Installers of small solar plants need a surge protector for the DC combiner box. Lightning nearby puts short, high pulses on the plus and minus lines, and the protector must pass them to earth before the inverter suffers. Such devices wear out. An electrician with no special skill must see from the front which pole is worn and renew it by hand, without loosening a wire. A worn pole must take itself off the line before it can start a fire.

The device clips on a hat rail behind a standard cover. We are a maker of moulded and stamped wiring accessories. Assembly is done at benches with simple jigs, and our mould shop builds tools with at most four slides.

| Subject | Target or limit |
|---|---|
| Volume | 100,000 a year |
| Works cost | 10 euros complete, 4 euros for one renewed pole |
| Rail | IEC 60715, 35 x 7.5 mm, lips 1 mm thick |
| Width | two places of 18 mm |
| Cover | window 46 mm high; all behind it at most 44 mm in front of the rail's front face |
| Depth, from the device's rear | 80 mm |
| Height, everything included | 115 mm |
| Mass | 300 g |
| Line | 600 V DC, plus and minus, each protected to earth |
| Surge, 8/20 µs | 20 kA nominal, 40 kA maximum; 2.5 kV let through at 20 kA |
| Fault to be parted from | 500 A at 600 V DC |
| Air in the box | up to 70 °C |
| Wires | 4 to 25 mm², with or without a comb fork 12 mm wide and 2 mm thick |
| Terminal torque | 2 N m; careless use 3.5 N m |
| Push on the screwdriver | 100 N |
| Pull to remove a worn pole | 15 to 60 N |
| Release from the rail, by screwdriver | 5 to 30 N |
| Clearance between poles in the housing | 5.5 mm |
| Touch protection | IP20 |

# The design

## What the pulse and the fault ask for

A 40 kA pulse of 8/20 µs carries about 40,000² x 14 µs = 22,000 A²s. That heats conductors for an instant, so a few square millimetres suffice. The fault is harder: 600 V DC has no current zero, so a small gap can go on arcing.

Three mechanical loads matter:
- **Clamping:** 2 N m on an M5 screw gives about 2 / (0.2 x 0.005) = 2,000 N; 3.5 N m gives 3,500 N.
- **Removal:** a 60 N pull on a worn pole reaches the rail through the housing, about 30 N at each rail lip. A 100 N push on a screw tips the housing about the rail's edge and puts 100 x 17.6 / 34 = 52 N on the far lip.
- **Weight:** 300 g is only 3 N. The 52 N above governs the plastic rail latch, whose nose and guide must be tested under it.

## Fitting two poles into 36 mm

| Choice | Taken | Rejected, and why |
|---|---|---|
| Surge element | zinc oxide varistor | spark gap: 600 V DC can keep its arc burning |
| Renewable part | one cartridge per pole | one double cartridge: discards a good varistor with the worn one |
| Terminals | in towers above and below the cartridges | behind them: 49.4 + 49.8 = 99 mm deep, against 80 |
| Varistor | upright, parallel to the side | across the width: 34 mm does not fit 18 |
| Disconnector | beside the varistor, on its hot face | in front: needs a longer copper tab, which delays the heat |
| Arc control | insulating shutter driven into the gap | spring strip alone: leaves only air between the contacts |
| Rail latch | moulded with its own spring arms | separate steel spring: one more part and bench step |

The base is therefore a U, 36 x 90 x 49.4 mm. Its shoulders stand 49.4 - 5.4 = 44 mm in front of the rail. Two cartridges, each 17.8 mm wide, sit between the towers. Blades leave the cartridge at opposite ends, so one flat strip serves as both terminal and socket carrier. The two lower terminals share an earth bridge.

## A terminal that takes a wire, a fork or both

A screw pressing directly on strands would spread them and leave no good place for a fork. Instead, a steel cage draws the wire up against a fixed brass strip. A saddle stands on the strip astride the cage and carries the screw head. Head, fork, saddle, strip, wire and cage floor form one clamped stack.

The cage opens 8.1 mm, because fine-stranded 25 mm² is nearly 8 mm across, and is 9 mm wide inside. The saddle is 15.1 mm high and the screw 14 mm long, so the tip cannot reach the strip. The head can rise 2.2 mm for a fork before it meets the shell, after which turning the screw drives the cage open. The cage's lapped ends give 5 mm of thread.

T-posts on the rear plate support the strips. A 100 N push at the screw levers about 200 N onto a post; its bar keeps 13 mm² at the tip, so the stress is about 15 MPa.

## Parting a worn varistor from 600 V

The cartridge is a stack across its width. The 4.5 mm varistor lies between copper electrodes in resin, which ends 8 mm from the closed side. The front electrode's pad rises 0.4 mm above the resin. A brass trip strip, 8 x 0.4 mm, is soldered there.

A 40 kA pulse warms this strip by an estimated 40 K. From 70 °C that makes 110 °C, below the 138 °C at which tin-bismuth solder melts. But the varistor takes about 0.7 C x 2.5 kV = 1,750 J, which heats it and its electrodes by some 100 K, so the pad may reach 170 °C. A solder that melts above that, yet below the 221 °C of the solder on the electrodes, has to be chosen by test; it will part later.

A spring pulls a lever whose wedge presses under the strip. When the solder melts, the lever lifts the strip, slides its 1.2 mm plate over the pad and swings 26°. Its flag sits 38 to 44 mm from the pivot and the pad about 25 mm, so the flag moves further than the shutter and uncovers a red field. It swings wholly clear of the 4.6 mm window in the cartridge's front, so each worn pole that has parted shows there. The spring pulls 6.5 N when set and 1.6 N at the end.

## Plugging in and staying put

Each blade is 1 mm thick and spreads two bronze jaws by 0.3 mm each, for an estimated 22 N a jaw. Four jaws at a friction of 0.3 give 26 N of pull. Guide ribs of 1.6 mm run in 1.9 mm grooves. Two tongues on the case catch in the base and are pinched for removal. A coding pin keeps a reversed cartridge off the sockets.

The rail latch has tapered acetal arms. Over its 2.4 mm stroke, sloped notches bend them inwards, and the slopes return it.

## Materials and tools for 100,000 a year

| Pieces | Material | Process and what it asks |
|---|---|---|
| Shell | PA6 V0 | injection moulding; rear core and four slides, 0.5° draft |
| Rear plate, fin | PA6 V0 | injection moulding without slides; windows free the plate's hooks |
| Case, lid | PA6 V0 | injection moulding; the case opens sideways, with a slide at each end |
| Latch | acetal | injection moulding, no undercuts |
| Lever; window | PA6-GF30 V0; PC V0 | injection moulding, drawn one way |
| Strips, bridge, blades | brass C260 | stamped flat, tinned |
| Trip strip | brass C260 | stamped and formed, brazed to its blade, tinned |
| Sockets | phosphor bronze | stamped and formed, wide bends, tinned |
| Electrodes | copper ETP | progressive die, tinned |
| Cages, saddles | steel DC01 | progressive die, case-hardened, zinc plated |
| Spring | music wire, zinc-coated | coiled with initial tension |
| Red field | polyester film | die cut |
| Potting | epoxy | poured |

The cost aim favours stamped conductors, moulded-in springs and the same cage, saddle and socket at all four terminals.

**Bought:** M5 x 14 screws to ISO 7045, 34 mm square varistors, solder and 4 mm² copper braid.

## Loading from behind, closing once

1. Solder the electrodes to the varistor, lay it in the case and pot it.
2. Fit red field, window and lever.
3. Lay in both blades with their leads, which are joined on the bench. Solder braid and trip strip, hook on the spring, weld the lid.
4. Weld sockets to the strips; add cages, saddles and screws.
5. Load these and the fin into the shell from behind.
6. Put the latch in the rear plate and snap the plate on.
7. Plug in both cartridges.

## Check against the brief

| Target | Verdict |
|---|---|
| Volume | moulds and dies suit it; bench time to pot, solder and weld 200,000 cartridges a year has to be worked out |
| Cost | not costed; choices above serve it, but parts and bench work must be priced against 10 and 4 euros before release |
| Rail | met: recess 35.4 mm at its narrowest, lip slots 1.2 mm |
| Width | met only nominally: 36 mm fills both places, so the shell must be narrowed by its moulding tolerance, and the cartridges, 35.8 mm across the pair, with it |
| Cover | met in nominal size: 45.6 mm over the finger ridges, shoulders at 44 mm, which must come down to leave room for tolerance; but the blades span 58 mm, so the cover must come off to renew a pole, beside lines that daylight keeps live. The blades must point rearward and the cartridge pass the 46 mm window; the sockets need a new layout |
| Depth | met: 70 mm |
| Height | met: about 101 mm with fin and latch, 103 mm with the latch drawn |
| Mass | met: 240 g |
| Line voltage | met: varistor rated 615 V DC |
| Surge and let-through | varistor rated 40 kA, but in 70 °C air such a pulse may melt the present solder and part a sound pole; whole device to be tested |
| 500 A fault | to be tested; the shutter's main risk |
| 70 °C air | to be tested: the spring loads the solder constantly and may make it creep |
| Wires and fork | met in size: fine-stranded 25 mm² is nearly 8 mm across and would have to flatten in a 7.5 mm opening, so the cage, and the wire entry behind the strip, open 8.1 mm. A 2 mm fork would have no play in a slot of its own thickness; the slot leaves 2.2 mm above the saddle, as the head does |
| 2 N m | missed by calculation in the worst case: the strip sees about 380 to 580 MPa, against about 430 MPa for hard brass, depending on how the wire spreads the load and where the saddle's feet bear; the saddle's bends see about 380 MPa, and the cage bends too. The thicker strip and stronger saddle and cage of the next row are needed here as well, and then a test |
| 3.5 N m | missed by calculation: the brass strip is likely to take a set. At up to 580 x 1.75 = 1,015 MPa, against about 430 MPa for hard brass, it must be more than 2.4 x √(1,015 / 430) = 3.7 mm thick; 4 mm brings it down to 365 MPa. Saddle and cage must be strengthened with it, all refitted with the screw inside the lowered shoulders, and tested at 3.5 N m with the thickest wire and a fork |
| 100 N push | to be tested: only about 15 MPa in the posts, but the rear plate's barbs share the load on edges 0.6 mm deep |
| Removal pull | about 26 N; to be tested |
| Rail release | about 18 N; to be tested |
| Pole clearance | met: over 10 mm round the partition |
| IP20 | openings narrow to less than a 12 mm finger; to be tested |

Other trade-offs remain. A 7 mm wire with a 2 mm fork leaves only about 3 mm of screw in the cage thread, and an 8 mm wire about 2 mm. That stays open: the stronger terminals must also give the screw more thread. The spring's hooks are highly stressed, over 1,200 MPa, for years on end; if one breaks, a worn pole may stay on the line and burn. The spring is therefore music wire, zinc-coated before coiling, and must still pass a long hold under load at 70 °C. A tripped cartridge cannot be reset.

The model that follows doesn't yet have the narrower shell and cartridges, the lowered shoulders, the rearward blades with their sockets, the stronger terminals or the solder still to be chosen. These, the costing and all open tests, the spring's among them, hold up its release.

design.py (build123d, millimetres) builds the pieces and their assembly, and ends with product, the parts list, where each made piece names the folder of its shop programs. Its other words: bodies: what moves as one, the first standing still; joins: how the copies of a body hold; joints: a tree, each at 0 in the pose drawn; after: joints that move first; holds_by: the pair that keeps a setting, or hand, or load; stops: copies that meet at the end of a range; couples: gears, screws, belts and cables; followers: pushed along until they touch; springs: their two ends; order: each copy with the way it comes from, and how far; show: about six seconds of the product at work; stands: false if it is held, hung or bolted down; mounted: what a wall, door or bench holds; comes_out: pulls right out; bends: pressed aside as the other moves; limbs: a latch, tab or flap that bends as part of its piece; yearly: how many are made in a year; spec: the ratings, loads, sizes and flows of such a product; turn: leaves its place by turning; tools: tool points with their payload; harnesses: wires and cables with their ends, holds and runs, cut to length. Part 1 of 2:

FILE: design.py
"""Two-pole pluggable DC surge protector for DIN rail: 600 V DC, 20/40 kA (8/20), type 2."""
from math import asin, copysign, cos, degrees, dist, radians, sin, tan

from build123d import *


# ---- Base. Its pieces have x across, y forward from the rear face, z up from the middle of the rail.
WIDTH, HEIGHT, DEPTH, MODULE = 36, 90, 49.4, 18
SIDE, TOP, POLE = WIDTH / 2, HEIGHT / 2, MODULE / 2
WALL, DRAFT, SEAM, PLAY = 1.4, 0.5, 0.1, 0.2
SHUT_OFF = 3                                               # lean of the edges along which cavity and core shut
SCAR_L, SCAR_H = 5, 0.6                                    # pockets for the scars of gates
RAIL_Y, RAIL_Z, RAIL_SLOT, HOOK = 5.4, 17.7, 1.2, 1.3      # foot for the hat rail 35 x 7.5, IEC 60715
BAY_Y, BAY_Z = 20.2, 22.6                                  # the U that takes the cartridges
BEVEL, LEAN, RIM_Y = 3.5, 1.8, 4.5                         # front bevels; lean and depth of the rear top rim
PLATE_X, PLATE_Y = SIDE - WALL - SEAM, RAIL_Y + WALL
HOOK_X, HOOK_W, RIBS_X, RIB_W = 11.1, 4.6, (4.3, 11.4), 1.7
POCKET_X0, POCKET_X, SNAP_Z, SNAP_L, SNAP_H = 1.8, 15, 33, 2.4, 4.8
ENTRY_W, ENTRY_Y, ENTRY_L = 9.6, 14.7, 10.8                  # wire entries for 4 to 25 mm2, IEC 60999
FORK_W, FORK_L, FORK_Y = 13.6, 4.5, 40.3                     # slots for a comb fork 12 wide and up to 2 thick
FIN_T, FIN_HALF, FIN_FOOT, DOVETAIL = 2.6, 20.2, 1.4, 13
FIN_Y, DOT_PITCH, DOT_ROW = RIM_Y + FIN_HALF, 1.85, 0.85
FIN_GATE_Y = PLATE_Y + SCAR_L / 2                          # the gate under the fin's foot
LATCH_X, LATCH_STROKE, LATCH_END = -7.5, 2.4, -47.4
EYE_X, EYE_Z, SHOULDER_Z = 3.9, -46, -17                   # the eye takes a blade 0.8 x 4; the shoulder presses the rail's edge
GUIDE_X, LIP_T, WING_X, WING_Z, NOSE_Z = 6, 2.2, 6.8, -20.3, -15.6
LIP_Z0, LIP_Z1, NOSE_X, RAMP_Y, STEM_X = -40.2, -33.2, 4.6, 3.3, 1.2
NOTCH = [(6.7, -25.5), (7.4, -27.9), (GUIDE_X, -30.7)]     # its lower slope returns the latch
ARM_ROOT, ARM_PRELOAD, STOP_Z = -40.2, 0.35, -23.8
MID = -LATCH_END                                           # height of the rail's middle above the floor

# ---- Terminals and sockets
SCREW_Z, SCREW_D, SCREW_L, SCREW_PITCH = 35.3, 5, 14, 0.8
HEAD_D, HEAD_H, FORK_T = 9.5, 3.7, 2
STRIP_Y, STRIP_T, STRIP_W, STRIP_TOP = 22.8, 2.4, 7.6, 41.5      # hard strip: the tongue spans the saddle's legs over the wire
STRIP_FACE = STRIP_Y + STRIP_T
SADDLE_T, SADDLE_R, SADDLE_W, SADDLE_L, SADDLE_HOLE = 1.5, 0.8, 11, 11.6, 5.3
SADDLE_H = FORK_Y - STRIP_FACE                             # more than the screw's length, so its tip never bears
COLLAR_Y = FORK_Y + FORK_T + HEAD_H + PLAY
FOOT_W, FOOT_Z0, FOOT_Z1 = 14.4, 24.3, 29.3
FOOT_PLAY, FOOT_PAD_Z = 0.3, 26                            # a pad on the partition locates the pole strip's foot
SOCKET_Z = (FOOT_Z0 + FOOT_Z1) / 2
SERRATIONS, SERRATION_L, SERRATION_W, SERRATION_H = [SCREW_Z + 1.4 * k for k in range(-2, 4)], 4.2, 0.6, 0.2
CAGE_T, CAGE_R, CAGE_W, CAGE_H, CAGE_L, CAGE_LAP = 2.5, 1.25, 14, 18.2, 8, 0.05
CAGE_Y, CAGE_LEAF = 12.2, 3.5
APRON_W, APRON_L, APRON_ROOT = 6.4, 7.6, 2                   # lanced back into the cage's floor, out of a finger's reach
CAGE_TRAVEL = STRIP_Y - CAGE_Y - CAGE_T - 0.15             # until the strip's edges meet the floor's corners
JAW_T, JAW_R, JAW_W, JAW_BASE, JAW_L, JAW_LIP, JAW_LEAN, JAW_FLARE = 0.8, 1.6, 4.8, 2.4, 5.6, 1.6, 24, 54
BLADE_X, BLADE_T = -2, 1
GROOVE_W, GROOVE_MOUTH, GROOVE_FLANK, GROOVE_PLAY = 1.9, 2.4, 10, 0.3      # grooves for the cartridges' guide ribs and blades
KEY_X, KEY_Z, KEY_W, KEY_T, KEY_L = -3.9, 9, 3.6, 1.6, 8   # coding pin; its height above the middle stands for 600 V DC
CATCH_X0, CATCH_X1, CATCH_L = 1, 4.5, 2.8

# ---- Cartridge. Its pieces have x forward from its rear face, y down, z from its closed side to its lid.
CASE_L, CASE_Y, CASE_T, CASE_WALL, FRONT_R = 49.9, 22.4, 17.8, 1.3, 180
LID_Z = CASE_T - WALL
TONGUE_ROOT, TONGUE_Z, TONGUE_T, SLIT = 42.6, 3.3, 1.5, 1.3
TONGUE_TIP = FORK_Y - BAY_Y - CATCH_L / 2
GRIP_X, GRIP_PITCH, GRIP_RIBS, PULL_X = 34.6, 2.4, 4, 45.3
CATCH_H, CATCH_SWING, GUIDE_H, GUIDE_END = 1.2, 3.6, 1.6, 28

# ---- Inside the cartridge
MOV, MOV_T, MOV_X, ELECTRODE, FOIL, FOIL_R = 34, 4.5, 22.5, 29, 0.5, 0.6
MOV_Z, MOV_TOP = WALL + FOIL, WALL + FOIL + MOV_T
WELL_X, WELL_Y, RIB, POT_Z = 40.2, 17.6, 1, 8
TAB_Y, TAB_W, TAB_REACH, TAB_H = -11, 7, 18.3, 14.6        # the rear electrode's tab
PIVOT, PIN_D, HUB_R, DECK, SWING = (3.9, 4), 2, 2.3, 10.4, 26
TRIP_X, TRIP_T, TRIP_R, TRIP_W, TRIP_Y0, TRIP_Y1 = 29, 0.4, 0.6, 8, -17, 8.4
PAD_Y, PAD_W, PAD_H, SOLDER_T = 5.8, 5.6, 1.5, 0.2         # the front electrode's pad, which stands out of the resin
PAD_L, PAD_TOP = TRIP_W + 2 * PAD_H, MOV_TOP + FOIL + PAD_H
LEVER_Z, LEVER_T, EDGE_T, WEDGE = PAD_TOP + SOLDER_T, 1.2, 0.5, 40
SEAT_Z, GATE_Y, SHUTTER_R = LEVER_Z - SEAM, -9.5, 38
HEEL_Y = PIVOT[1] + EDGE_T / tan(radians(WEDGE))           # the trip strip's ramp lies on the shutter's wedge
KNEE_Y = HEEL_Y - (DECK + BLADE_T - LEVER_Z) / tan(radians(WEDGE))
FLAG_R, FLAG_T = 44, 1.2
HOOK_PIN, ANCHOR, HOOK_D, SPRING_Z = (35, -14), (44.5, 18), 3, 12.6
SPRING_D, SPRING_WIRE, SPRING_COILS, SPRING_FREE = 5, 0.5, 23, 19
SPRING_TENSION = 1.1                                       # newtons wound in; it pulls 6.5 N set and 1.6 N tripped
SPRING_L = dist(HOOK_PIN, ANCHOR) + HOOK_D + SPRING_WIRE   # over both hooks
SHANK_X0, SHANK_X1, BLADE_EAR, BLADE_TAIL, BLADE_TIP = 10, 16, 8.2, 12, 29
SHANK_X = (SHANK_X0 + SHANK_X1) / 2
BRAID_Y, BRAID_Z, BRAID_HOLE = 12, 12.6, 2.8
WINDOW_Y, WINDOW_W, WINDOW_Z, WINDOW_TAPER, FILM = -12.5, 4.6, 9.6, 0.4, 0.25


def rect(x0, x1, y0, y1, mode=Mode.ADD):
    with Locations(((x0 + x1) / 2, (y0 + y1) / 2)):
        Rectangle(abs(x1 - x0), abs(y1 - y0), mode=mode)


def block(x0, x1, y0, y1, z0, z1, mode=Mode.ADD):
    with Locations(((x0 + x1) / 2, (y0 + y1) / 2, (z0 + z1) / 2)):
        Box(abs(x1 - x0), abs(y1 - y0), abs(z1 - z0), mode=mode)


def outline(corners, mode=Mode.ADD):
    """A polygon whose corners are (x, y) or (x, y, radius)."""
    face = Face(Wire.make_polygon([c[:2] for c in corners]))
    for x, y, radius in (c for c in corners if len(c) == 3):
        face = face.fillet_2d(radius, [face.vertices().sort_by_distance((x, y, 0))[0]])
    add(face, mode=mode)


def symmetric(half):
    """The corners of one half, and their mirror images in x."""
    return half + [(-c[0], *c[1:]) for c in reversed(half) if c[0]]


def drafted(sketch, amount, mode=Mode.ADD, angle=DRAFT):
    """Extrudes a sketch with flanks that draw in from it."""
    for face in sketch.sketch.faces():
        way = face.normal_at() * amount
        prism = Solid.extrude(face, way)
        flanks = [f for f in prism.faces() if abs(f.normal_at().dot(way.normalized())) < 0.5]
        add(prism.draft(flanks, Plane(face.center(), z_dir=way), angle), mode=mode)


def at_depth(y):
    """The x-z plane at y; a positive extrusion runs to the rear."""
    return Plane.XZ.offset(-y)


TERMINALS = [(x, z) for z in (SCREW_Z, -SCREW_Z) for x in (POLE, -POLE)]
REAR_LINE = [(LEAN, TOP, 1), (0, RAIL_Z, 0.8), (RAIL_Y, RAIL_Z), (RAIL_Y, -RAIL_Z - PLAY), (3.4, -RAIL_Z - PLAY, 1),
             (0, -20.2, 1.5), (0, -42.8, 1), (BEVEL, -TOP, 1)]


def groove_halves(y0, side):
    """The chambers' half (1) or the bay's half (-1) of the guide grooves, whose waist crosses the wall of the U on a slant."""
    lean, height = radians(SHUT_OFF), WALL + PLAY
    with BuildPart() as halves:
        with BuildSketch(at_depth(y0)), Locations((BLADE_X, BAY_Z + (y0 - BAY_Y) * tan(lean))), GridLocations(MODULE, 0, 2, 1):
            outline(symmetric([(GROOVE_W / 2, 0), (GROOVE_W / 2 + height * tan(radians(GROOVE_FLANK)), side * height)]))
        extrude(amount=(DEPTH - WALL - y0) / cos(lean), dir=(0, cos(lean), sin(lean)))
        mirror(about=Plane.XY)
    return halves.part


def shell_hollow():
    """The room inside the shell: four alike terminal chambers, open to the rear."""
    inner_x, inner_z, floor = SIDE - WALL, TOP - WALL, BAY_Y - WALL
    with BuildPart() as room:
        with BuildSketch(at_depth(PLATE_Y)) as chamber:
            outline([(0.7, 0), (inner_x, 0), (inner_x, inner_z, 0.6), (3.6, inner_z), (3.6, inner_z - 1.1), (0.7, inner_z - 1.1, 0.6)])
            mirror(about=Plane.XZ)
        drafted(chamber, PLATE_Y - DEPTH + WALL)
        split(bisect_by=Plane.XY)
        with BuildSketch(Plane.YZ) as walls:      # wall of the U, and the front bevel
            outline([(floor, 0), (DEPTH, 0), (DEPTH, BAY_Z + WALL + 0.3), (floor, BAY_Z + WALL)])
            outline([(DEPTH - BEVEL - 2, TOP), (DEPTH, TOP - BEVEL - 2), (DEPTH, TOP)])
        extrude(walls.sketch, SIDE, mode=Mode.SUBTRACT)
        rib_x, cage_end = SADDLE_W / 2 + 0.45, SCREW_Z + CAGE_L / 2 + 0.45
        with BuildSketch(at_depth(floor)) as guides:      # ribs that guide cage and saddle and locate the strip's foot
            for s in (1, -1):
                rect(POLE + s * rib_x, POLE + s * POLE, FOOT_Z1 + 0.3, FOOT_Z1 + 1.5)
            rect(0, POLE - CAGE_W / 2 - 0.5, FOOT_Z1 + 0.3, FOOT_Z1 + 3.5)
            rect(0, POLE - FOOT_W / 2 - FOOT_PLAY, BAY_Z, FOOT_PAD_Z)      # pad that keeps the socket in line with its blade
        drafted(guides, floor - DEPTH, Mode.SUBTRACT, -DRAFT)
        with BuildSketch(at_depth(STRIP_FACE)) as seat:      # the outer guides, and four corners that the strip's foot lies on
            for s in (1, -1):
                rect(POLE + s * rib_x, POLE + s * POLE, cage_end, cage_end + 1)
                rect(POLE + s * rib_x, POLE + s * POLE, FOOT_Z1 - 1.3, FOOT_Z1 + 0.6)
                rect(POLE + s * rib_x, POLE + s * POLE, BAY_Z, FOOT_Z0 + 1.8)
        drafted(seat, STRIP_FACE - DEPTH, Mode.SUBTRACT, -DRAFT)
        with BuildSketch(at_depth(COLLAR_Y)) as collar:      # traps the screw's head
            outline([(POLE + x, *rest) for x, *rest in symmetric([(4.6, FOOT_Z1 + 0.6), (4.6, SCREW_Z + 4.6, 4.4)])])
        drafted(collar, COLLAR_Y - DEPTH, Mode.SUBTRACT, -DRAFT)
        with BuildSketch(Plane.XY.offset(SNAP_Z)) as lead_in:      # ramp for the rear plate's barb
            outline([(inner_x, -1), (inner_x + 0.7, -1), (inner_x, 4.4)])
        extrude(lead_in.sketch, 3, both=True)
        mirror(about=Plane.XY)
        mirror(about=Plane.YZ)
        add(groove_halves(floor, 1))
        with BuildSketch(at_depth(PLATE_Y)) as gap:      # the earth bridge crosses the partition
            rect(-2, 2, -FOOT_Z1 - 0.4, -FOOT_Z0 + 0.3)
        drafted(gap, PLATE_Y - STRIP_FACE)
        block(-inner_x, inner_x, -1, PLATE_Y, -TOP, inner_z)
        block(-inner_x, inner_x, -1, RIM_Y, inner_z, TOP)
        with BuildSketch(at_depth(RIM_Y)) as dovetail:      # holds the fin
            outline(symmetric([(FIN_T / 2 + 1.35, TOP - FIN_FOOT - 0.2), (FIN_T / 2 + 0.25, TOP - 0.4), (FIN_T / 2 + 0.25, TOP + 1)]))
        drafted(dovetail, -DOVETAIL - PLAY)
        with BuildSketch(at_depth(PLATE_Y)) as pocket, Locations((0, TOP - FIN_FOOT)):      # room for the fin's gate scar
            Rectangle(1.8, 2 * SCAR_H)
        drafted(pocket, -SCAR_L)
        with BuildSketch(at_depth(RAIL_Y - 1.5)) as stop:      # reaches into the latch's slot and stops it when shut
            rect(LATCH_X - 0.55, LATCH_X + 0.55, STOP_Z, STOP_Z + 2.6)
        drafted(stop, RAIL_Y - 1.5 - BAY_Y, Mode.SUBTRACT, -DRAFT)
    return room.part


def shell_ports():
    """The openings in one end: wire entries, fork slots, and under these the windows for the cartridges' catches."""
    with BuildPart() as ports:
        for x in (POLE, -POLE):
            for w, y0, y1, lead in ((ENTRY_W, ENTRY_Y, ENTRY_Y + ENTRY_L, 0.8), (FORK_W, FORK_Y - FORK_L / 2, FORK_Y + FORK_L / 2, 0.5)):
                with BuildSketch(Plane.XY.offset(TOP)) as mouth:
                    rect(x - w / 2 - lead, x + w / 2 + lead, y0 - lead, y1 + lead)
                drafted(mouth, -lead / tan(radians(30)), angle=30)
                with BuildSketch(Plane.XY.offset(TOP - lead / tan(radians(30)))) as throat:
                    rect(x - w / 2, x + w / 2, y0, y1)
                drafted(throat, -5)
            with BuildSketch(Plane.XY.offset(TOP - 2)) as window:
                rect(x + CATCH_X0 - 0.5, x + CATCH_X1 + 0.5, FORK_Y - CATCH_L / 2 - 0.35, FORK_Y + CATCH_L / 2 + 0.5)
            drafted(window, BAY_Z - TOP + 2)
    return ports.part


def snap_windows():
    with BuildPart() as windows, Locations([(SIDE, RAIL_Y + SNAP_L / 2, z) for z in (SNAP_Z, -SNAP_Z)]):
        Box(3 * WALL, SNAP_L + 0.3, SNAP_H)
    return windows.part


def tool_relief():
    """A ramp in the underside that leads a screwdriver into the latch's eye."""
    with BuildPart() as relief:
        with BuildSketch(Plane.YZ.offset(LATCH_X)):
            outline([(RAIL_Y, -TOP), (RAIL_Y + 5, -TOP), (RAIL_Y, 1 - TOP)])
        extrude(amount=EYE_X, both=True)
    return relief.part


def make_shell():
    mouth_z = BAY_Z + 0.3
    with BuildPart() as shell:
        with BuildSketch(Plane.YZ):
            tower = [(DEPTH - BEVEL, -TOP, 2), (DEPTH, BEVEL - TOP, 2), (DEPTH, -mouth_z, 1), (BAY_Y, -BAY_Z, 0.8)]
            outline(REAR_LINE + tower + [(y, -z, r) for y, z, r in reversed(tower)])
        extrude(amount=SIDE, both=True)
        fillet(shell.faces().filter_by(Axis.X).edges(), 0.35)
        with BuildSketch(Plane.YZ.offset(SIDE), Plane.YZ.offset(-SIDE)):      # shallow panel beside the rail
            outline([(0, -RAIL_Z - PLAY), (14.6, -RAIL_Z - PLAY, 3), (14.6, RAIL_Z, 2), (0, RAIL_Z)])
        extrude(amount=0.25, both=True, mode=Mode.SUBTRACT)
        add(shell_hollow(), mode=Mode.SUBTRACT)
        ports = shell_ports()
        add([ports, ports.mirror(Plane.XY)], mode=Mode.SUBTRACT)      # lower end
        block(-FIN_T / 2 - SEAM, FIN_T / 2 + SEAM, RIM_Y, FIN_Y + FIN_HALF + SEAM, TOP - FIN_FOOT - SEAM, TOP, Mode.SUBTRACT)
        add([snap_windows(), snap_windows().mirror(Plane.YZ), tool_relief()], mode=Mode.SUBTRACT)
        with BuildSketch(at_depth(DEPTH)) as holes:      # screwdriver holes, smaller than the heads
            with Locations(TERMINALS):
                Circle(3.5)
        drafted(holes, DEPTH - COLLAR_Y, Mode.SUBTRACT)
        add(groove_halves(BAY_Y, -1), mode=Mode.SUBTRACT)
        for half, depth, angle in ((GROOVE_MOUTH / 2, WALL, DRAFT), (GROOVE_MOUTH / 2 + 0.4, 0.8, 30)):
            with BuildSketch(at_depth(DEPTH)) as grooves:      # mouths of the guide grooves and their lead-ins
                for x, z in TERMINALS:
                    rect(x + BLADE_X - half, x + BLADE_X + half, copysign(BAY_Z - 1, z), copysign(BLADE_TIP + half - 0.7, z))
            drafted(grooves, depth, Mode.SUBTRACT, angle)
        with BuildSketch(at_depth(BAY_Y)) as keys:      # hold a wrong or reversed cartridge short of the sockets
            with Locations((KEY_X, KEY_Z)), GridLocations(MODULE, 0, 2, 1):
                RectangleRounded(KEY_W, KEY_T, 0.4)
        drafted(keys, -KEY_L)
        with Locations([(x + CASE_T / 2 - LID_Z + PLAY, BAY_Y, 0) for x in (POLE, -POLE)]):      # room for the gate scars of case and lid
            Box(2.2, 2 * SCAR_H, SCAR_L, mode=Mode.SUBTRACT)
    return shell.part


def plate_windows():
    """Windows through the rear plate's floor that free the rail hooks and the lips of the latch guide."""
    with BuildPart() as windows:
        for s in (1, -1):
            with BuildSketch(at_depth(RAIL_Y - RAIL_SLOT)) as hook:
                rect(s * HOOK_X - HOOK_W / 2 - SEAM, s * HOOK_X + HOOK_W / 2 + SEAM, RAIL_Z - HOOK - SEAM, RAIL_Z)
            drafted(hook, -RAIL_SLOT - WALL, angle=-SHUT_OFF)
            with BuildSketch(at_depth(LIP_T)) as lips:
                rect(LATCH_X + s * (STEM_X + SEAM), LATCH_X + s * (GUIDE_X + SEAM), LIP_Z0 - SEAM, LIP_Z1 + SEAM)
                rect(LATCH_X + s * 4.8, LATCH_X + s * (GUIDE_X + SEAM), NOTCH[0][1] - SEAM, -18.6)
                rect(LATCH_X + s * 4.8, LATCH_X + s * (WING_X + 0.25), WING_Z - LATCH_STROKE, -18.6)
            drafted(lips, LIP_T - PLATE_Y, angle=-SHUT_OFF)
        block(LATCH_X - 0.8, LATCH_X + 0.8, RAIL_Y, PLATE_Y, STOP_Z - PLAY, STOP_Z + 2.8)      # way for the latch's stop
        block(3, POCKET_X, 4.5, PLATE_Y, -23.6, -19.3)      # coring behind the small pockets
    return windows.part


def make_rear_plate():
    with BuildPart() as plate:
        with BuildSketch(at_depth(RAIL_Y)) as plan:
            rect(-PLATE_X, PLATE_X, -TOP - 1, TOP + 1)
        drafted(plan, RAIL_Y)
        block(-PLATE_X, PLATE_X, RAIL_Y, PLATE_Y, -TOP, TOP)
        with BuildSketch(Plane.YZ) as profile:
            under = TOP - WALL - SEAM
            outline(REAR_LINE + [(PLATE_Y, -TOP), (PLATE_Y, under), (RIM_Y - SEAM, under), (RIM_Y - SEAM, TOP)])
        extrude(profile.sketch, SIDE, both=True, mode=Mode.INTERSECT)
        with BuildSketch(at_depth(RAIL_Y)) as pockets:
            for s in (1, -1):
                rect(s * 0.8, s * POCKET_X, 19.2, 42.5)
            rect(POCKET_X0, POCKET_X, -38.4, -25)
            rect(POCKET_X0, POCKET_X, -TOP - 1, -39.6)
            guide = [(GUIDE_X, -TOP - 1), *NOTCH[::-1], (5, NOTCH[0][1]), (5, -18.8), (WING_X + PLAY, -18.8), (WING_X + PLAY, -17)]
            outline([(LATCH_X + x, z) for x, z in symmetric(guide)])
            for s in (1, -1):      # lower lips
                rect(LATCH_X + s * (STEM_X + PLAY), LATCH_X + s * GUIDE_X, LIP_Z0, LIP_Z1, Mode.SUBTRACT)
        drafted(pockets, RAIL_Y, Mode.SUBTRACT, -DRAFT)
        for x0, x1 in zip((POCKET_X0, *(x + RIB_W for x in RIBS_X)), (*RIBS_X, POCKET_X)):      # three small pockets
            block(x0, x1, 0, 3, -23.8, -RAIL_Z, Mode.SUBTRACT)
        for x in RIBS_X:      # pads that touch the rail's edge
            block(x, x + RIB_W, 3.4, RAIL_Y, -18.4, -RAIL_Z)
        block(1, POCKET_X + 1, RIM_Y, RAIL_Y, -TOP, -39)      # the lowest pocket is shallower
        block(-2.6, 2.6, RIM_Y - SEAM, RAIL_Y, 39.6, 43)      # boss below the fin
        with BuildSketch(Plane.YZ.offset(HOOK_X), Plane.YZ.offset(-HOOK_X)) as hooks:
            outline([(0.2, RAIL_Z + 0.6), (0.9, RAIL_Z - HOOK), (RAIL_Y - RAIL_SLOT, RAIL_Z - HOOK), (RAIL_Y - RAIL_SLOT, RAIL_Z + 0.6)])
        extrude(hooks.sketch, HOOK_W / 2, both=True)
        add([plate_windows(), tool_relief()], mode=Mode.SUBTRACT)
        with BuildSketch(Plane.XY.offset(SNAP_Z), Plane.XY.offset(-SNAP_Z)) as barbs:
            outline([(PLATE_X - 1, RAIL_Y), (PLATE_X + 0.7, RAIL_Y), (PLATE_X + 0.7, RAIL_Y + 0.8),
                     (PLATE_X, RAIL_Y + SNAP_L), (PLATE_X - 1, RAIL_Y + SNAP_L)])
            mirror(about=Plane.YZ)
        extrude(barbs.sketch, SNAP_H / 2 - PLAY, both=True)
        with BuildSketch(at_depth(PLATE_Y)) as posts:      # T-posts under socket and saddle bear plug and screwdriver
            with GridLocations(MODULE, 2 * SCREW_Z - SADDLE_L + SADDLE_T, 2, 2):
                Rectangle(SADDLE_W, SADDLE_T)
            with GridLocations(-2 * LATCH_X, 2 * (FOOT_Z1 - 1.8), 2, 2):
                Rectangle(1.3, 5)
        drafted(posts, PLATE_Y - STRIP_Y)
        with BuildSketch(at_depth(PLATE_Y)) as stops:      # stop the open cages
            with GridLocations(-2 * LATCH_X, 2 * (FOOT_Z1 + 3), 2, 2):
                Rectangle(1, 10)
        drafted(stops, PLATE_Y - CAGE_Y)
    return plate.part


def make_fin():
    """Lies flat: x along the base's depth, y up from its top."""
    with BuildPart() as fin:
        with BuildSketch():
            outline(symmetric([(FIN_HALF, -FIN_FOOT), (FIN_HALF, 4.9, 3.8), (13.6, 4, 2.6), (8.8, 9.6, 5.2), (0, 5.7, 11)]))
        extrude(amount=FIN_T / 2)
        fillet(fin.faces().sort_by(Axis.Z)[-1].edges().sort_by(Axis.Y)[1:], 0.8)
        with BuildSketch(Plane.XY.offset(FIN_T / 2)) as grip:
            outline(symmetric([(13.6, 1.3, 1), (8.4, 6.9, 3.6), (0, 4.3, 12)]))
        drafted(grip, -0.4, Mode.SUBTRACT, 35)
        rows = [[k - 6 for k in range(13)], [k - 5.5 for k in range(12)], [k - 5 for k in range(11)], [-4.5, -3.5, 3.5, 4.5]]
        with Locations([(k * DOT_PITCH, 2.3 + n * DOT_ROW, FIN_T / 2 - 0.25) for n, row in enumerate(rows) for k in row]):
            Cone(0.4, 0.18, 0.3)
        with BuildSketch(Plane.YZ.offset(-FIN_HALF)) as dovetail:
            outline([(-FIN_FOOT, 0), (-0.4, 0), (-0.4, FIN_T / 2 - 0.05), (0.1 - FIN_FOOT, FIN_T / 2 + 0.9), (-FIN_FOOT, FIN_T / 2 + 0.9)])
        extrude(dovetail.sketch, DOVETAIL)
        mirror(about=Plane.XY)
        with Locations((0, 1.9, FIN_T / 2)), GridLocations(32, 0, 2, 1):      # ejector pads
            Cylinder(1.3, 2 * SEAM, mode=Mode.SUBTRACT)
    return fin.part


def make_latch():
    front, back = RAIL_Y - SEAM, LIP_T + SEAM
    (top_x, top_z), (tip_x, tip_z), _ = NOTCH
    edge = GUIDE_X - PLAY
    with BuildPart() as latch:
        with BuildSketch(at_depth(back)) as spine:      # head, neck and stem
            outline(symmetric([(STEM_X, -41.2), (STEM_X, -26), (2, -26), (2, -21.6, 1.2), (NOSE_X, -20.7), (NOSE_X, NOSE_Z)]))
            rect(-STEM_X, STEM_X, LATCH_END, EYE_Z)
        drafted(spine, back)
        drafted(spine, back - front)
        with BuildSketch(at_depth(back)) as frame:      # eye and two tapered spring arms, drawn free
            outline(symmetric([(edge, LATCH_END + 0.2, 1.2), (edge, tip_z - 1.4), (tip_x + ARM_PRELOAD, tip_z), (top_x - PLAY, top_z - 0.3),
                               (4.9, top_z - 0.3), (4.75, tip_z - 1.4), (3.5, ARM_ROOT, 0.8)]))
            outline(symmetric([(2.6, EYE_Z, 1), (3, -44.4, 0.4), (EYE_X, -44, 0.6), (EYE_X, -41.8, 0.6)]), Mode.SUBTRACT)
            with Locations((0, WING_Z + 1.9)):      # wings that run under the upper lips
                RectangleRounded(2 * WING_X, 3.8, 0.5)
        extrude(frame.sketch, back - front)
        with BuildSketch(Plane.YZ) as cuts:      # ramp of the nose, slot for the rail's lip, and the low toe
            outline([(0, -20), (0, -18.6, 1), (RAMP_Y, NOSE_Z, 0.8), (RAIL_Y, NOSE_Z), (RAIL_Y, NOSE_Z + 1), (-1, NOSE_Z + 1), (-1, -20)])
            rect(RAIL_Y - RAIL_SLOT, RAIL_Y, SHOULDER_Z, NOSE_Z)
            rect(0, 0.8, LATCH_END, -45)
        extrude(cuts.sketch, SIDE, both=True, mode=Mode.SUBTRACT)
        with BuildSketch(at_depth(front)) as coring:
            outline(symmetric([(0.8, STOP_Z), (0.8, -19.9), (3.2, -19.9), (3.2, -18.7)]))
        extrude(coring.sketch, front - back, mode=Mode.SUBTRACT)
    return latch.part


def strip_corners(poles):
    """Outline of a terminal strip: a foot, and a tongue at each pole."""
    left, right = min(poles) - FOOT_W / 2, max(poles) + FOOT_W / 2
    tongues = [(x + s * STRIP_W / 2, z) for x in poles for s, z in ((1, FOOT_Z1), (1, STRIP_TOP), (-1, STRIP_TOP), (-1, FOOT_Z1))]
    return [(x, z, STRIP_T / 2) for x, z in [(left, FOOT_Z1), (left, FOOT_Z0), (right, FOOT_Z0), (right, FOOT_Z1)] + tongues]


def angle_section(x0, x1, y0, y1, t, r):
    """Section of a square bend: a leg along x from x0, turned up at x1 to y1."""
    inner = x1 - t if x1 > x0 else x1 + t
    outline([(x0, y0), (x1, y0, r + t), (x1, y1), (inner, y1), (inner, y0 + t, r), (x0, y0 + t)])


def make_pole_strip(poles=(0,)):
    """Lies flat: y away from the rail's middle, z forward from the face that the wire is pressed on."""
    with BuildPart() as strip:
        with BuildSketch():
            outline(strip_corners(poles))
        extrude(amount=STRIP_T)
        with BuildSketch(), Locations([(x, y) for x in poles for y in SERRATIONS]):      # coined grooves that grip the wire
            Rectangle(SERRATION_L, SERRATION_W)
        extrude(amount=SERRATION_H, mode=Mode.SUBTRACT)
    return strip.part


def make_earth_bridge():
    return make_pole_strip((POLE, -POLE))


def make_cage():
    """A folded frame, y forward from its floor; the thread runs through both lapped ends."""
    out, inn, bend = CAGE_W / 2, CAGE_W / 2 - CAGE_T, CAGE_R + CAGE_T
    lower = CAGE_H - CAGE_T - CAGE_LAP
    with BuildPart() as cage:
        with BuildSketch():
            outline([(-CAGE_LEAF, CAGE_H), (out, CAGE_H, bend), (out, 0, bend), (-out, 0, bend), (-out, lower, bend), (CAGE_LEAF, lower),
                     (CAGE_LEAF, lower - CAGE_T), (-inn, lower - CAGE_T, CAGE_R), (-inn, CAGE_T, CAGE_R), (inn, CAGE_T, CAGE_R),
                     (inn, CAGE_H - CAGE_T, CAGE_R), (-CAGE_LEAF, CAGE_H - CAGE_T)])
        extrude(amount=CAGE_L / 2, both=True)
        fillet(cage.edges().filter_by(Axis.Y).group_by(SortBy.LENGTH)[0], CAGE_T / 2)
        with BuildSketch(at_depth(CAGE_H)):
            Circle(SCREW_D / 2)
        extrude(amount=3 * CAGE_T, mode=Mode.SUBTRACT)
        block(-APRON_W / 2, APRON_W / 2, 0, CAGE_T, APRON_ROOT, CAGE_L, Mode.SUBTRACT)
        with BuildSketch(Plane((0, CAGE_T, 0), x_dir=(0, 0, 1), z_dir=(1, 0, 0))):      # apron that shuts the entry behind the rising floor
            angle_section(0, APRON_ROOT + bend, 0, APRON_L, CAGE_T, CAGE_R)
        extrude(amount=APRON_W / 2, both=True)
    return cage.part


def make_saddle():
    """Stands on the strip astride the cage. The screw clamps head, fork, saddle, strip, wire and cage floor in one stack."""
    out, inn = SADDLE_L / 2, SADDLE_L / 2 - SADDLE_T
    with BuildPart() as saddle:
        with BuildSketch(Plane.ZY):
            outline(symmetric([(inn, SADDLE_H - SADDLE_T, SADDLE_R), (inn, 0), (out, 0), (out, SADDLE_H, SADDLE_R + SADDLE_T)]))
        extrude(amount=SADDLE_W / 2, both=True)
        fillet(saddle.edges().filter_by(Axis.Z).group_by(Axis.Y)[0], SADDLE_T / 2)
        with BuildSketch(at_depth(SADDLE_H)):
            Circle(SADDLE_HOLE / 2)
        extrude(amount=SADDLE_T, mode=Mode.SUBTRACT)
    return saddle.part


def make_screw():      # ISO 7045
    with BuildPart() as screw:
        with BuildSketch(Plane.XZ):
            outline([(0, -SCREW_L), (1.9, -SCREW_L), (SCREW_D / 2, 0.6 - SCREW_L), (SCREW_D / 2, 0), (HEAD_D / 2, 0),
                     (HEAD_D / 2, HEAD_H, 2), (0, HEAD_H)])
        revolve(axis=Axis.Z)
        with BuildSketch(Plane.XZ, Plane.YZ):
            outline(symmetric([(0.8, 1), (2.4, HEAD_H)]))
        extrude(amount=0.5, both=True, mode=Mode.SUBTRACT)
    return screw.part


def make_socket():
    """Two jaws, y forward from its foot; drawn free, 0.3 into each face of the blade."""
    radius = JAW_R + JAW_T / 2
    with BuildPart() as socket:
        with BuildSketch():
            with BuildLine():
                foot = Line((0, JAW_T / 2), (JAW_BASE / 2, JAW_T / 2))
                heel = JernArc(foot @ 1, foot % 1, radius, 90 + JAW_LEAN)
                jaw = Line(heel @ 1, heel @ 1 + heel % 1 * JAW_L)
                knee = JernArc(jaw @ 1, jaw % 1, radius, -JAW_FLARE)
                Line(knee @ 1, knee @ 1 + knee % 1 * JAW_LIP)
            trace(line_width=JAW_T)
            mirror(about=Plane.YZ)
        extrude(amount=JAW_W / 2, both=True)
    return socket.part


def case_outline(inset=0):
    rect(inset, CASE_L, inset - CASE_Y, CASE_Y - inset)
    with Locations((CASE_L - FRONT_R - SEAM, 0)):
        Circle(FRONT_R - inset, mode=Mode.INTERSECT)
    fillet(vertices().group_by(Axis.X)[1], 2.2 - inset)
    fillet(vertices().group_by(Axis.X)[0], max(1 - inset, 0.6))


PANE_TILT = asin(WINDOW_Y / FRONT_R)
PANE_AT = Location((CASE_L - SEAM - FRONT_R * (1 - cos(PANE_TILT)), WINDOW_Y, LID_Z), degrees(PANE_TILT) - 90)


def case_hollow():
    """The room inside the case: the varistor's well between double walls, and the indicator's room in front."""
    with BuildPart() as room:
        with BuildSketch(Plane.XY.offset(LID_Z)) as plan:
            case_outline(CASE_WALL)
        drafted(plan, WALL - LID_Z)
        fillet(room.edges().group_by(Axis.Z)[0], 0.4)
        with BuildSketch(Plane.XY.offset(LID_Z)) as walls:
            for s in (1, -1):
                rect(0, WELL_X + RIB, s * WELL_Y, s * (WELL_Y + RIB))
                rect(SHANK_X1 + 0.4, SHANK_X1 + 0.4 + RIB, s * WELL_Y, s * CASE_Y)
                rect(TONGUE_TIP - SLIT / 2, TONGUE_ROOT + 1, s * (CASE_Y - TONGUE_T), s * CASE_Y)
            rect(WELL_X, WELL_X + RIB, -WELL_Y, WELL_Y)
        drafted(walls, -LID_Z, Mode.SUBTRACT, -DRAFT)
        block(WELL_X - 1, WELL_X + 2, GATE_Y, WELL_Y - 1, SEAT_Z, LID_Z)      # gate on whose sill the lever slides
        with BuildSketch(Plane.XY.offset(WALL)) as seat:
            rect(0, PIVOT[0] + 1.4, PIVOT[1] - 1.3, PIVOT[1] + 1.3)
        drafted(seat, SEAT_Z - WALL, Mode.SUBTRACT)
        hook_z = SPRING_Z - SPRING_D / 2
        with BuildSketch(Plane((*ANCHOR, WALL))) as web:      # ties the spring's post to the end wall
            rect(-RIB / 2, RIB / 2, 0, CASE_Y - ANCHOR[1])
        drafted(web, hook_z - WALL, Mode.SUBTRACT)
        for at, d, z0, z1 in ((PIVOT, PIN_D, SEAT_Z, LID_Z - PLAY), (ANCHOR, HOOK_D + 0.6, WALL, hook_z), (ANCHOR, HOOK_D, hook_z, LID_Z)):
            with BuildSketch(Plane((*at, z0))) as post:
                Circle(d / 2)
            drafted(post, z1 - z0, Mode.SUBTRACT)
    return room.part


def case_notches():
    """Seats of the blades and of the window, and the way for the coding pin, open toward the lid."""
    with BuildPart() as notches:
        with BuildSketch(Plane.XY.offset(DECK)) as blades:
            for s in (1, -1):
                rect(SHANK_X0 - SEAM, SHANK_X1 + SEAM, s * (WELL_Y - 1), s * (CASE_Y + 1))
        drafted(blades, LID_Z - DECK, angle=-DRAFT)
        with BuildSketch(Plane((0, -KEY_Z, DECK))) as keyway:
            Rectangle(3 * CASE_WALL, KEY_T + 0.8)
        drafted(keyway, LID_Z - DECK, angle=-SHUT_OFF)
        with BuildSketch(PANE_AT) as window:
            outline(symmetric([(WINDOW_W / 2 - 0.45, -2 * CASE_WALL), (WINDOW_W / 2 + 1.45, CASE_WALL)]))
        drafted(window, WINDOW_Z - LID_Z, angle=SHUT_OFF)
    return notches.part


def make_case():
    with BuildPart() as case:
        with BuildSketch(Plane.XY.offset(LID_Z)) as plan:
            case_outline()
        drafted(plan, -LID_Z)
        fillet(case.edges().group_by(Axis.Z)[0], 0.4)
        inside, x0 = CASE_Y - TONGUE_T - 0.5, TONGUE_TIP - SLIT
        block(x0, TONGUE_ROOT, inside, CASE_Y, TONGUE_Z - SLIT, TONGUE_Z, Mode.SUBTRACT)      # slits round the catch's tongue
        block(x0, TONGUE_ROOT, inside, CASE_Y, CASE_T - TONGUE_Z, LID_Z, Mode.SUBTRACT)
        block(x0, TONGUE_TIP, inside, CASE_Y, TONGUE_Z, LID_Z, Mode.SUBTRACT)
        with BuildSketch(Plane.XY.offset(CASE_T / 2 - CATCH_X1)) as barb:
            outline([(TONGUE_TIP, CASE_Y - 0.3), (TONGUE_TIP + CATCH_L, CASE_Y - 0.3), (TONGUE_TIP + CATCH_L, CASE_Y + CATCH_H),
                     (TONGUE_TIP + CATCH_L - 0.5, CASE_Y + CATCH_H)])
        extrude(barb.sketch, CATCH_X1 - CATCH_X0)
        with BuildSketch(Plane.XY.offset(TONGUE_Z + 0.4)) as grip:      # ribs to press, toward the root of the tongue
            with Locations((GRIP_X, CASE_Y - 0.5)), GridLocations(GRIP_PITCH, 0, GRIP_RIBS, 1):
                outline(symmetric([(1, 0), (0.3, 0.7)]))
            with Locations((PULL_X, CASE_Y - 0.5)):      # ridge that keeps the fingers from slipping off
                outline(symmetric([(1, 0), (0.3, 0.9)]))
        extrude(grip.sketch, CASE_T - 2 * (TONGUE_Z + 0.4))
        with BuildSketch(at_depth(CASE_Y - PLAY)) as guides:      # ribs before and behind the blade
            for stations in (((1.2, 0.4), (3.5, 0), (SHANK_X0 - 0.6, 0)), ((TONGUE_TIP, 0.4), (TONGUE_TIP + 2, 0), (GUIDE_END, 0))):
                side = [(x, (GROOVE_W - GROOVE_PLAY) / 2 - lead) for x, lead in stations]
                outline([(x, DECK + BLADE_T / 2 - s * half) for s in (1, -1) for x, half in side[::s]])
        drafted(guides, -GUIDE_H - PLAY)
        split(bisect_by=Plane.XZ, keep=Keep.BOTTOM)
        mirror(about=Plane.XZ)
        add([case_hollow(), case_notches()], mode=Mode.SUBTRACT)
    return case.part


def make_lid():
    with BuildPart() as lid:
        with BuildSketch(Plane.XY.offset(LID_Z)):
            case_outline(SEAM)
        extrude(amount=WALL)
        fillet(lid.edges().group_by(Axis.Z)[-1], 0.4)
        with BuildSketch(Plane.XY.offset(LID_Z)) as rim:      # locates the lid for welding
            rect(CASE_WALL + SEAM, CASE_WALL + RIB, 1 - WELL_Y, 0)
            for s in (1, -1):
                rect(TONGUE_TIP, WELL_X - SEAM, s * (WELL_Y - RIB), s * (WELL_Y - SEAM))
        drafted(rim, -1.2)
        with BuildSketch(Plane.XY.offset(LID_Z)) as keepers:      # hold the blades down
            for s in (1, -1):
                for y0, y1 in ((WELL_Y, WELL_Y + RIB), (CASE_Y - CASE_WALL, CASE_Y - SEAM)):
                    rect(SHANK_X0, SHANK_X1, s * y0, s * y1)
        drafted(keepers, DECK + BLADE_T + 0.15 - LID_Z)
        with BuildSketch(Plane((*PIVOT, LID_Z))) as boss:      # keeps the lever on its post
            Circle(PIN_D / 2 + 1.1)
            Circle(PIN_D / 2 + SEAM, mode=Mode.SUBTRACT)
        drafted(boss, LEVER_Z + LEVER_T + PLAY - LID_Z)
        with BuildSketch(Plane.XY.offset(LID_Z)) as barrier:      # the shutter closes on this wall, which also screens the earth lead
            with Locations(Location(PIVOT, SWING)):
                rect(HUB_R + 1, SHUTTER_R, 0.05, 0.05 + RIB)
            rect(0, WELL_X, 0, WELL_Y - PLAY, Mode.INTERSECT)
        drafted(barrier, POT_Z + PLAY - LID_Z)
    return lid.part


def make_window():
    """A dovetailed pane with a flange behind the wall; it tapers as its seat, and ends short of the lid."""
    back = -CASE_WALL - 0.15
    with BuildPart() as window:
        for depth, half in ((PLAY, WINDOW_W / 2), (LID_Z - WINDOW_Z, WINDOW_W / 2 - WINDOW_TAPER)):
            inset = depth * tan(radians(DRAFT))
            with BuildSketch(Plane.XY.offset(-depth)):
                outline(symmetric([(half + 1, back - 1.2 + inset), (half + 1, back - inset), (half, back - inset), (half + 0.7, -inset)]))
        loft(ruled=True)
    return window.part


def make_red_field():
    with BuildPart() as field:
        with BuildSketch():
            RectangleRounded(WINDOW_W + 1.4, LID_Z - WINDOW_Z - 2 * PLAY, 0.8)
        extrude(amount=FILM)
    return field.part


def make_varistor():
    with BuildPart() as varistor:
        with BuildSketch(Plane((MOV_X, 0, MOV_Z))):
            RectangleRounded(MOV, MOV, 4)
        extrude(amount=MOV_T)
    return varistor.part


def electrode_corners(end):
    """Outline of the rear electrode about its middle, with a tab that reaches along x to end."""
    h, y1 = ELECTRODE / 2, TAB_Y + TAB_W / 2
    return [(h, h, 2), (-h, h, 2), (-h, -h, 2), (end, -h, 0.4), (end, y1, 0.4), (h, y1, 0.4)]


def make_rear_electrode():
    with BuildPart() as plate:
        with BuildSketch():
            outline(electrode_corners(TAB_REACH + 1))
        extrude(amount=FOIL)
        split(bisect_by=Plane.YZ.offset(TAB_REACH - FOIL - FOIL_R), keep=Keep.BOTTOM)
        with BuildSketch(at_depth(TAB_Y)):
            angle_section(0, TAB_REACH, 0, TAB_H, FOIL, FOIL_R)
        extrude(amount=TAB_W / 2, both=True)
        fillet(plate.edges().filter_by(Axis.X).group_by(Axis.Z)[-1], 0.4)
        with BuildSketch(Plane.YZ.offset(TAB_REACH)), Locations((-BRAID_Y, BRAID_Z - WALL)):
            Circle(BRAID_HOLE / 2)
        extrude(amount=-FOIL, mode=Mode.SUBTRACT)
    return plate.part


def make_front_electrode():
    with BuildPart() as plate:
        with BuildSketch():
            RectangleRounded(ELECTRODE, ELECTRODE, 2)
            with Locations((TRIP_X - MOV_X, PAD_Y)):
                Rectangle(PAD_L, PAD_W, mode=Mode.SUBTRACT)
        extrude(amount=FOIL)
        with BuildSketch(at_depth(PAD_Y)), Locations((TRIP_X - MOV_X, 0)):      # the pad is a lanced bridge
            outline(symmetric([(TRIP_W / 2, PAD_H), (PAD_L / 2, 0), (PAD_L / 2, FOIL), (TRIP_W / 2, PAD_H + FOIL)]))
        extrude(amount=PAD_W / 2, both=True)
    return plate.part


REAR_ELECTRODE_AT, FRONT_ELECTRODE_AT = Location((MOV_X, 0, WALL), 180), Pos(MOV_X, 0, MOV_TOP)


def make_potting():
    with BuildPart() as resin:
        block(0, WELL_X + RIB / 2, -WELL_Y - RIB / 2, WELL_Y + RIB / 2, WALL, POT_Z)
        add(case_hollow(), mode=Mode.INTERSECT)
        add([make_varistor(), REAR_ELECTRODE_AT * make_rear_electrode(), FRONT_ELECTRODE_AT * make_front_electrode()], mode=Mode.SUBTRACT)
    return resin.part


BLADE_CORNERS = [(x, y, 0.5) for x, y in (
    (SHANK_X0, BLADE_TAIL), (SHANK_X1, BLADE_TAIL), (SHANK_X1, BLADE_TIP), (SHANK_X0, BLADE_TIP),
    (SHANK_X0, 20.9), (BLADE_EAR, 20.9), (BLADE_EAR, 18.8), (SHANK_X0, 18.8))]


def make_blade():
    with BuildPart() as blade:
        with BuildSketch():
            outline(BLADE_CORNERS)
        extrude(amount=BLADE_T / 2, both=True)
    return blade.part


def trip_corners(end):
    """Outline of the trip strip, from the blade's tail round to a tip at y = end."""
    x0, x1, y1 = TRIP_X - TRIP_W / 2, TRIP_X + TRIP_W / 2, TRIP_Y0 + TRIP_W
    return [(SHANK_X0, TRIP_Y0, 0.6), (SHANK_X1 + 2, TRIP_Y0, 4), (x1, -2, 4), (x1, end, 0.6), (x0, end, 0.6),
            (x0, 0, 1), (SHANK_X1, y1, 2), (SHANK_X0, y1, 0.6)]


def make_trip_strip():
    """A leaf brazed on the pole blade; a ramp leads down to the foot that is soldered on the pad."""
    root, shift = DECK + BLADE_T, TRIP_T * tan(radians(WEDGE / 2))
    with BuildPart() as strip:
        with BuildSketch(Plane.YZ):
            outline([(TRIP_Y0, root), (KNEE_Y, root, TRIP_R), (HEEL_Y, LEVER_Z, TRIP_R + TRIP_T), (TRIP_Y1, LEVER_Z), (TRIP_Y1, LEVER_Z + TRIP_T),
                     (HEEL_Y + shift, LEVER_Z + TRIP_T, TRIP_R), (KNEE_Y + shift, root + TRIP_T, TRIP_R + TRIP_T), (TRIP_Y0, root + TRIP_T)])
        extrude(amount=WELL_X)
        with BuildSketch():
            outline(trip_corners(TRIP_Y1))
        extrude(amount=LID_Z, mode=Mode.INTERSECT)
    return strip.part


def make_solder():
    with BuildPart() as solder:
        block(TRIP_X - TRIP_W / 2, TRIP_X + TRIP_W / 2, HEEL_Y + PLAY, TRIP_Y1, PAD_TOP, LEVER_Z)
    return solder.part


def make_lever():
    """Arc shutter and flag in one: its wedge lifts the trip strip off the molten solder, and its plate closes over the pad."""
    top, gate = 0.6 - WELL_Y - PIVOT[1], GATE_Y + 0.4 - PIVOT[1]
    flag_end = WINDOW_Y - 3.4 - PIVOT[1]
    stop = (WELL_Y - SEAM - PIVOT[1]) / sin(radians(SWING))      # from here its edge lands on the well's wall
    with BuildPart() as lever:
        with BuildSketch(Plane((*PIVOT, LEVER_Z))):
            outline([(0, -HUB_R), (17, top, 4), (32.4, top, 1), (35.6, gate, 0.5), (SHUTTER_R, gate, 0.5), (SHUTTER_R, flag_end),
                     (FLAG_R, flag_end), (FLAG_R, -8), (SHUTTER_R - 1, -8, 1), (stop + 4, -4 * tan(radians(SWING)), 1), (stop, 0), (0, 0)])
            Circle(HUB_R)
            Circle(FLAG_R, mode=Mode.INTERSECT)
            Circle((PIN_D + PLAY) / 2, mode=Mode.SUBTRACT)
        extrude(amount=LEVER_T)
        with BuildSketch(Plane.YZ.offset(TRIP_X)) as wedge:
            outline([(HEEL_Y, LEVER_Z), (HEEL_Y, DECK + BLADE_T), (KNEE_Y, DECK + BLADE_T)])
        extrude(wedge.sketch, TRIP_W, both=True, mode=Mode.SUBTRACT)
        with BuildSketch(Plane((*PIVOT, LEVER_Z + LEVER_T))) as flag:
            rect(SHUTTER_R, FLAG_R, flag_end, -11)
            Circle(FLAG_R, mode=Mode.INTERSECT)
            Circle(FLAG_R - FLAG_T, mode=Mode.SUBTRACT)
        drafted(flag, LID_Z - 2 * PLAY - LEVER_Z - LEVER_T)
        with BuildSketch(Plane((*HOOK_PIN, LEVER_Z + LEVER_T))) as pin:
            Circle(HOOK_D / 2)
        drafted(pin, LID_Z - PLAY - LEVER_Z - LEVER_T)
    return lever.part


def make_spring():
    with BuildPart() as spring:
        with BuildSketch():
            Circle(SPRING_D / 2)
            Circle(SPRING_D / 2 - SPRING_WIRE, mode=Mode.SUBTRACT)
        extrude(amount=SPRING_L)
        with BuildSketch(Plane.XZ), Locations((0, SPRING_L / 2)), GridLocations(0, dist(HOOK_PIN, ANCHOR), 1, 2):
            Circle(HOOK_D / 2)
        extrude(amount=SPRING_D, both=True, mode=Mode.SUBTRACT)
    return spring.part

BASE = Pos(0, 0, MID)
BAYS = [BASE * Plane((x + CASE_T / 2, BAY_Y, 0), x_dir=(0, 1, 0), z_dir=(-1, 0, 0)).location for x in (POLE, -POLE)]
SPRING_WAY = (Vector(HOOK_PIN) - Vector(ANCHOR)).normalized()
SPRING_FOOT = Vector(*ANCHOR, SPRING_Z) - SPRING_WAY * (HOOK_D + SPRING_WIRE) / 2

if __name__ == "__main__":
    strip, cage, saddle, screw, socket = make_pole_strip(), make_cage(), make_saddle(), make_screw(), make_socket()
    case, lid, window, red_field, blade = make_case(), make_lid(), make_window(), make_red_field(), make_blade()
    varistor, rear_electrode, front_electrode, potting = make_varistor(), make_rear_electrode(), make_front_electrode(), make_potting()
    lever, trip_strip, solder, spring = make_lever(), make_trip_strip(), make_solder(), make_spring()
    red_at = Pos(WELL_X + RIB + 0.03, WINDOW_Y, (WINDOW_Z + LID_Z) / 2) * Rot(0, -DRAFT, 0) * Plane.YZ.location
    assembly = Compound(children=[
        BASE * make_shell(),  # Shell-1
        BASE * make_rear_plate(),  # Rear plate-1
        BASE * Pos(0, FIN_Y, TOP) * Plane.YZ.location * make_fin(),  # Fin-1
        BASE * Pos(LATCH_X, 0, 0) * make_latch(),  # Latch-1
        *[BASE * Pos(x, STRIP_Y, 0) * Rot(-90, 0, 180) * strip for x in (POLE, -POLE)],  # Pole strip
        BASE * Pos(0, STRIP_Y, 0) * Rot(-90, 0, 0) * make_earth_bridge(),  # Earth bridge-1
        *[BASE * Pos(x, CAGE_Y, z) * Rot(0, 180 * (z < 0), 0) * cage for x, z in TERMINALS],  # Cage
        *[BASE * Pos(x, STRIP_FACE, z) * saddle for x, z in TERMINALS],  # Saddle
        *[BASE * Pos(x, FORK_Y, z) * Rot(-90, 0, 0) * screw for x, z in TERMINALS],  # Screw
        *[BASE * Pos(x + BLADE_X, STRIP_FACE, copysign(SOCKET_Z, z)) * socket for x, z in TERMINALS],  # Socket
        *[bay * case for bay in BAYS],  # Case
        *[bay * lid for bay in BAYS],  # Lid
        *[bay * PANE_AT * window for bay in BAYS],  # Window
        *[bay * red_at * red_field for bay in BAYS],  # Red field
        *[bay * varistor for bay in BAYS],  # Varistor
        *[bay * REAR_ELECTRODE_AT * rear_electrode for bay in BAYS],  # Rear electrode
        *[bay * FRONT_ELECTRODE_AT * front_electrode for bay in BAYS],  # Front electrode
        *[bay * potting for bay in BAYS],  # Potting
        *[bay * Pos(0, 0, DECK + BLADE_T / 2) * Rot(turn, 0, 0) * blade for turn in (180, 0) for bay in BAYS],  # Blade
        *[bay * lever for bay in BAYS],  # Lever
        *[bay * trip_strip for bay in BAYS],  # Trip strip
        *[bay * solder for bay in BAYS],  # Solder
        *[bay * Plane(SPRING_FOOT, x_dir=SPRING_WAY.cross(Vector(0, 0, 1)), z_dir=SPRING_WAY).location * spring for bay in BAYS],  # Spring
    ])


def in_bay(n, *point):
    """A point of cartridge n in the product's frame."""
    return list((BAYS[n - 1] * Pos(*point)).position)


def cartridge_steps(n):
    def lay(name):
        return {"put": [f"{name} {n}" if "@" in name else f"{name}-{n}"], "from": [-1, 0, 0], "travel": 25}
    return {"group": f"cartridge {n}", "steps": [
        {"put": [f"Case-{n}"]},
        {"group": f"varistor {n}", "steps": [{"put": [f"Rear electrode-{n}"]}, lay("Varistor"), lay("Front electrode")]},
        lay("@varistor"),
        {"put": [f"Potting-{n}"], "in_place": "poured"},
        lay("Red field"), lay("Window"), lay("Lever"),
        {"group": f"earth lead {n}", "steps": [{"put": [f"Blade-{n + 2}"]}]},      # both leads are joined on the bench
        {"group": f"pole lead {n}", "steps": [{"put": [f"Blade-{n}"]}, lay("Trip strip")]},
        lay("@earth lead"),
        lay("Solder"),      # a preform, melted by an iron on top of the strip's foot
        lay("@pole lead"),
        lay("Spring"), lay("Lid")]}


def terminal_steps(name, strip, numbers, up):
    return {"group": name, "steps": [
        {"put": [strip]},
        {"put": [f"Socket-{k}" for k in numbers], "from": [0, 1, 0], "travel": 10},
        {"put": [f"Cage-{k}" for k in numbers], "from": [0, 0, up], "travel": 20},
        {"put": [f"Saddle-{k}" for k in numbers], "from": [0, 1, 0], "travel": 10},
        {"put": [f"Screw-{k}" for k in numbers], "from": [0, 1, 0], "travel": 20}]}


def braid(n):
    """The earth lead's bare copper braid: welded flat on its blade first, soldered into the rear electrode's tab in the case."""
    return {"name": f"Earth braid {n}", "after": f"Blade-{n + 2}", "runs": [["a", 6.5, "b"]], "ends": {
        "a": {"on": f"Blade-{n + 2}", "by": "weld", "at": in_bay(n, SHANK_X, BLADE_TAIL + 2, BRAID_Z), "out": [0, -1, 0.25]},
        "b": {"on": f"Rear electrode-{n}", "by": "solder", "at": in_bay(n, MOV_X - TAB_REACH + FOIL, BRAID_Y, BRAID_Z), "out": [0, 1, -0.25],
              "after": f"@earth lead {n}"}},
        "wires": [["PE", "a.1", "b.1", "4 mm2 flex bare copper braid", 0.001]]}      # the amps are leakage; a surge is 40 kA for 20 us


def made(name, material, finish, **more):
    return {name: {"folder": name.lower().replace(" ", "_"), "material": material, "finish": finish, **more}}


PAIR, FOUR = (1, 2), (1, 2, 3, 4)
GREY, WHITE = "#7d828a plastic", "#deddd9 plastic"
SCREW_TURN = 360 * CAGE_TRAVEL / SCREW_PITCH
ENDS = (("upper", -1), ("lower", 1))
product = {
    "name": "Two-pole DC surge protector for DIN rail",
    "yearly": 100000,
    "pieces": {
        **made("Shell", "PA6 V0", GREY), **made("Rear plate", "PA6 V0", GREY), **made("Fin", "PA6 V0", GREY),
        **made("Latch", "acetal (POM)", "#50545c plastic"),
        **made("Pole strip", "brass C260", "tin"), **made("Earth bridge", "brass C260", "tin"),
        **made("Cage", "steel DC01", "zinc steel", threads=[
            {"male": False, "d": SCREW_D, "pitch": SCREW_PITCH, "from": [0, CAGE_H, 0], "to": [0, CAGE_H - 2 * CAGE_T - CAGE_LAP, 0]}]),
        **made("Saddle", "steel DC01", "zinc steel"), **made("Socket", "phosphor bronze", "tin", flexible=True),
        **made("Case", "PA6 V0", WHITE), **made("Lid", "PA6 V0", WHITE), **made("Window", "PC V0", "clear"),
        **made("Red field", "polyester film", "#d02018 plastic"), **made("Lever", "PA6-GF30 V0", "#22a04a plastic"),
        **made("Rear electrode", "copper ETP", "tin"), **made("Front electrode", "copper ETP", "tin"),
        **made("Potting", "cast epoxy", "#e8e0c8 plastic"), **made("Blade", "brass C260", "tin"),
        **made("Trip strip", "brass C260", "tin", flexible=True), **made("Spring", "spring steel (music wire)", "zinc steel"),
        "Screw": {"bought": f"ISO7045 M{SCREW_D}x{SCREW_L} 8.8"},
        "Varistor": {"bought": "zinc oxide varistor 34 x 34, 750 V at 1 mA, 615 V DC, 40 kA, 1.4 W, silvered faces",
                     "material": "ceramic ZnO varistor", "finish": "dark grey", "grams": 29},
        "Solder": {"bought": "solder Sn42Bi58, 138 C", "material": "tin", "finish": "tin", "grams": 0.05}},      # tin-bismuth
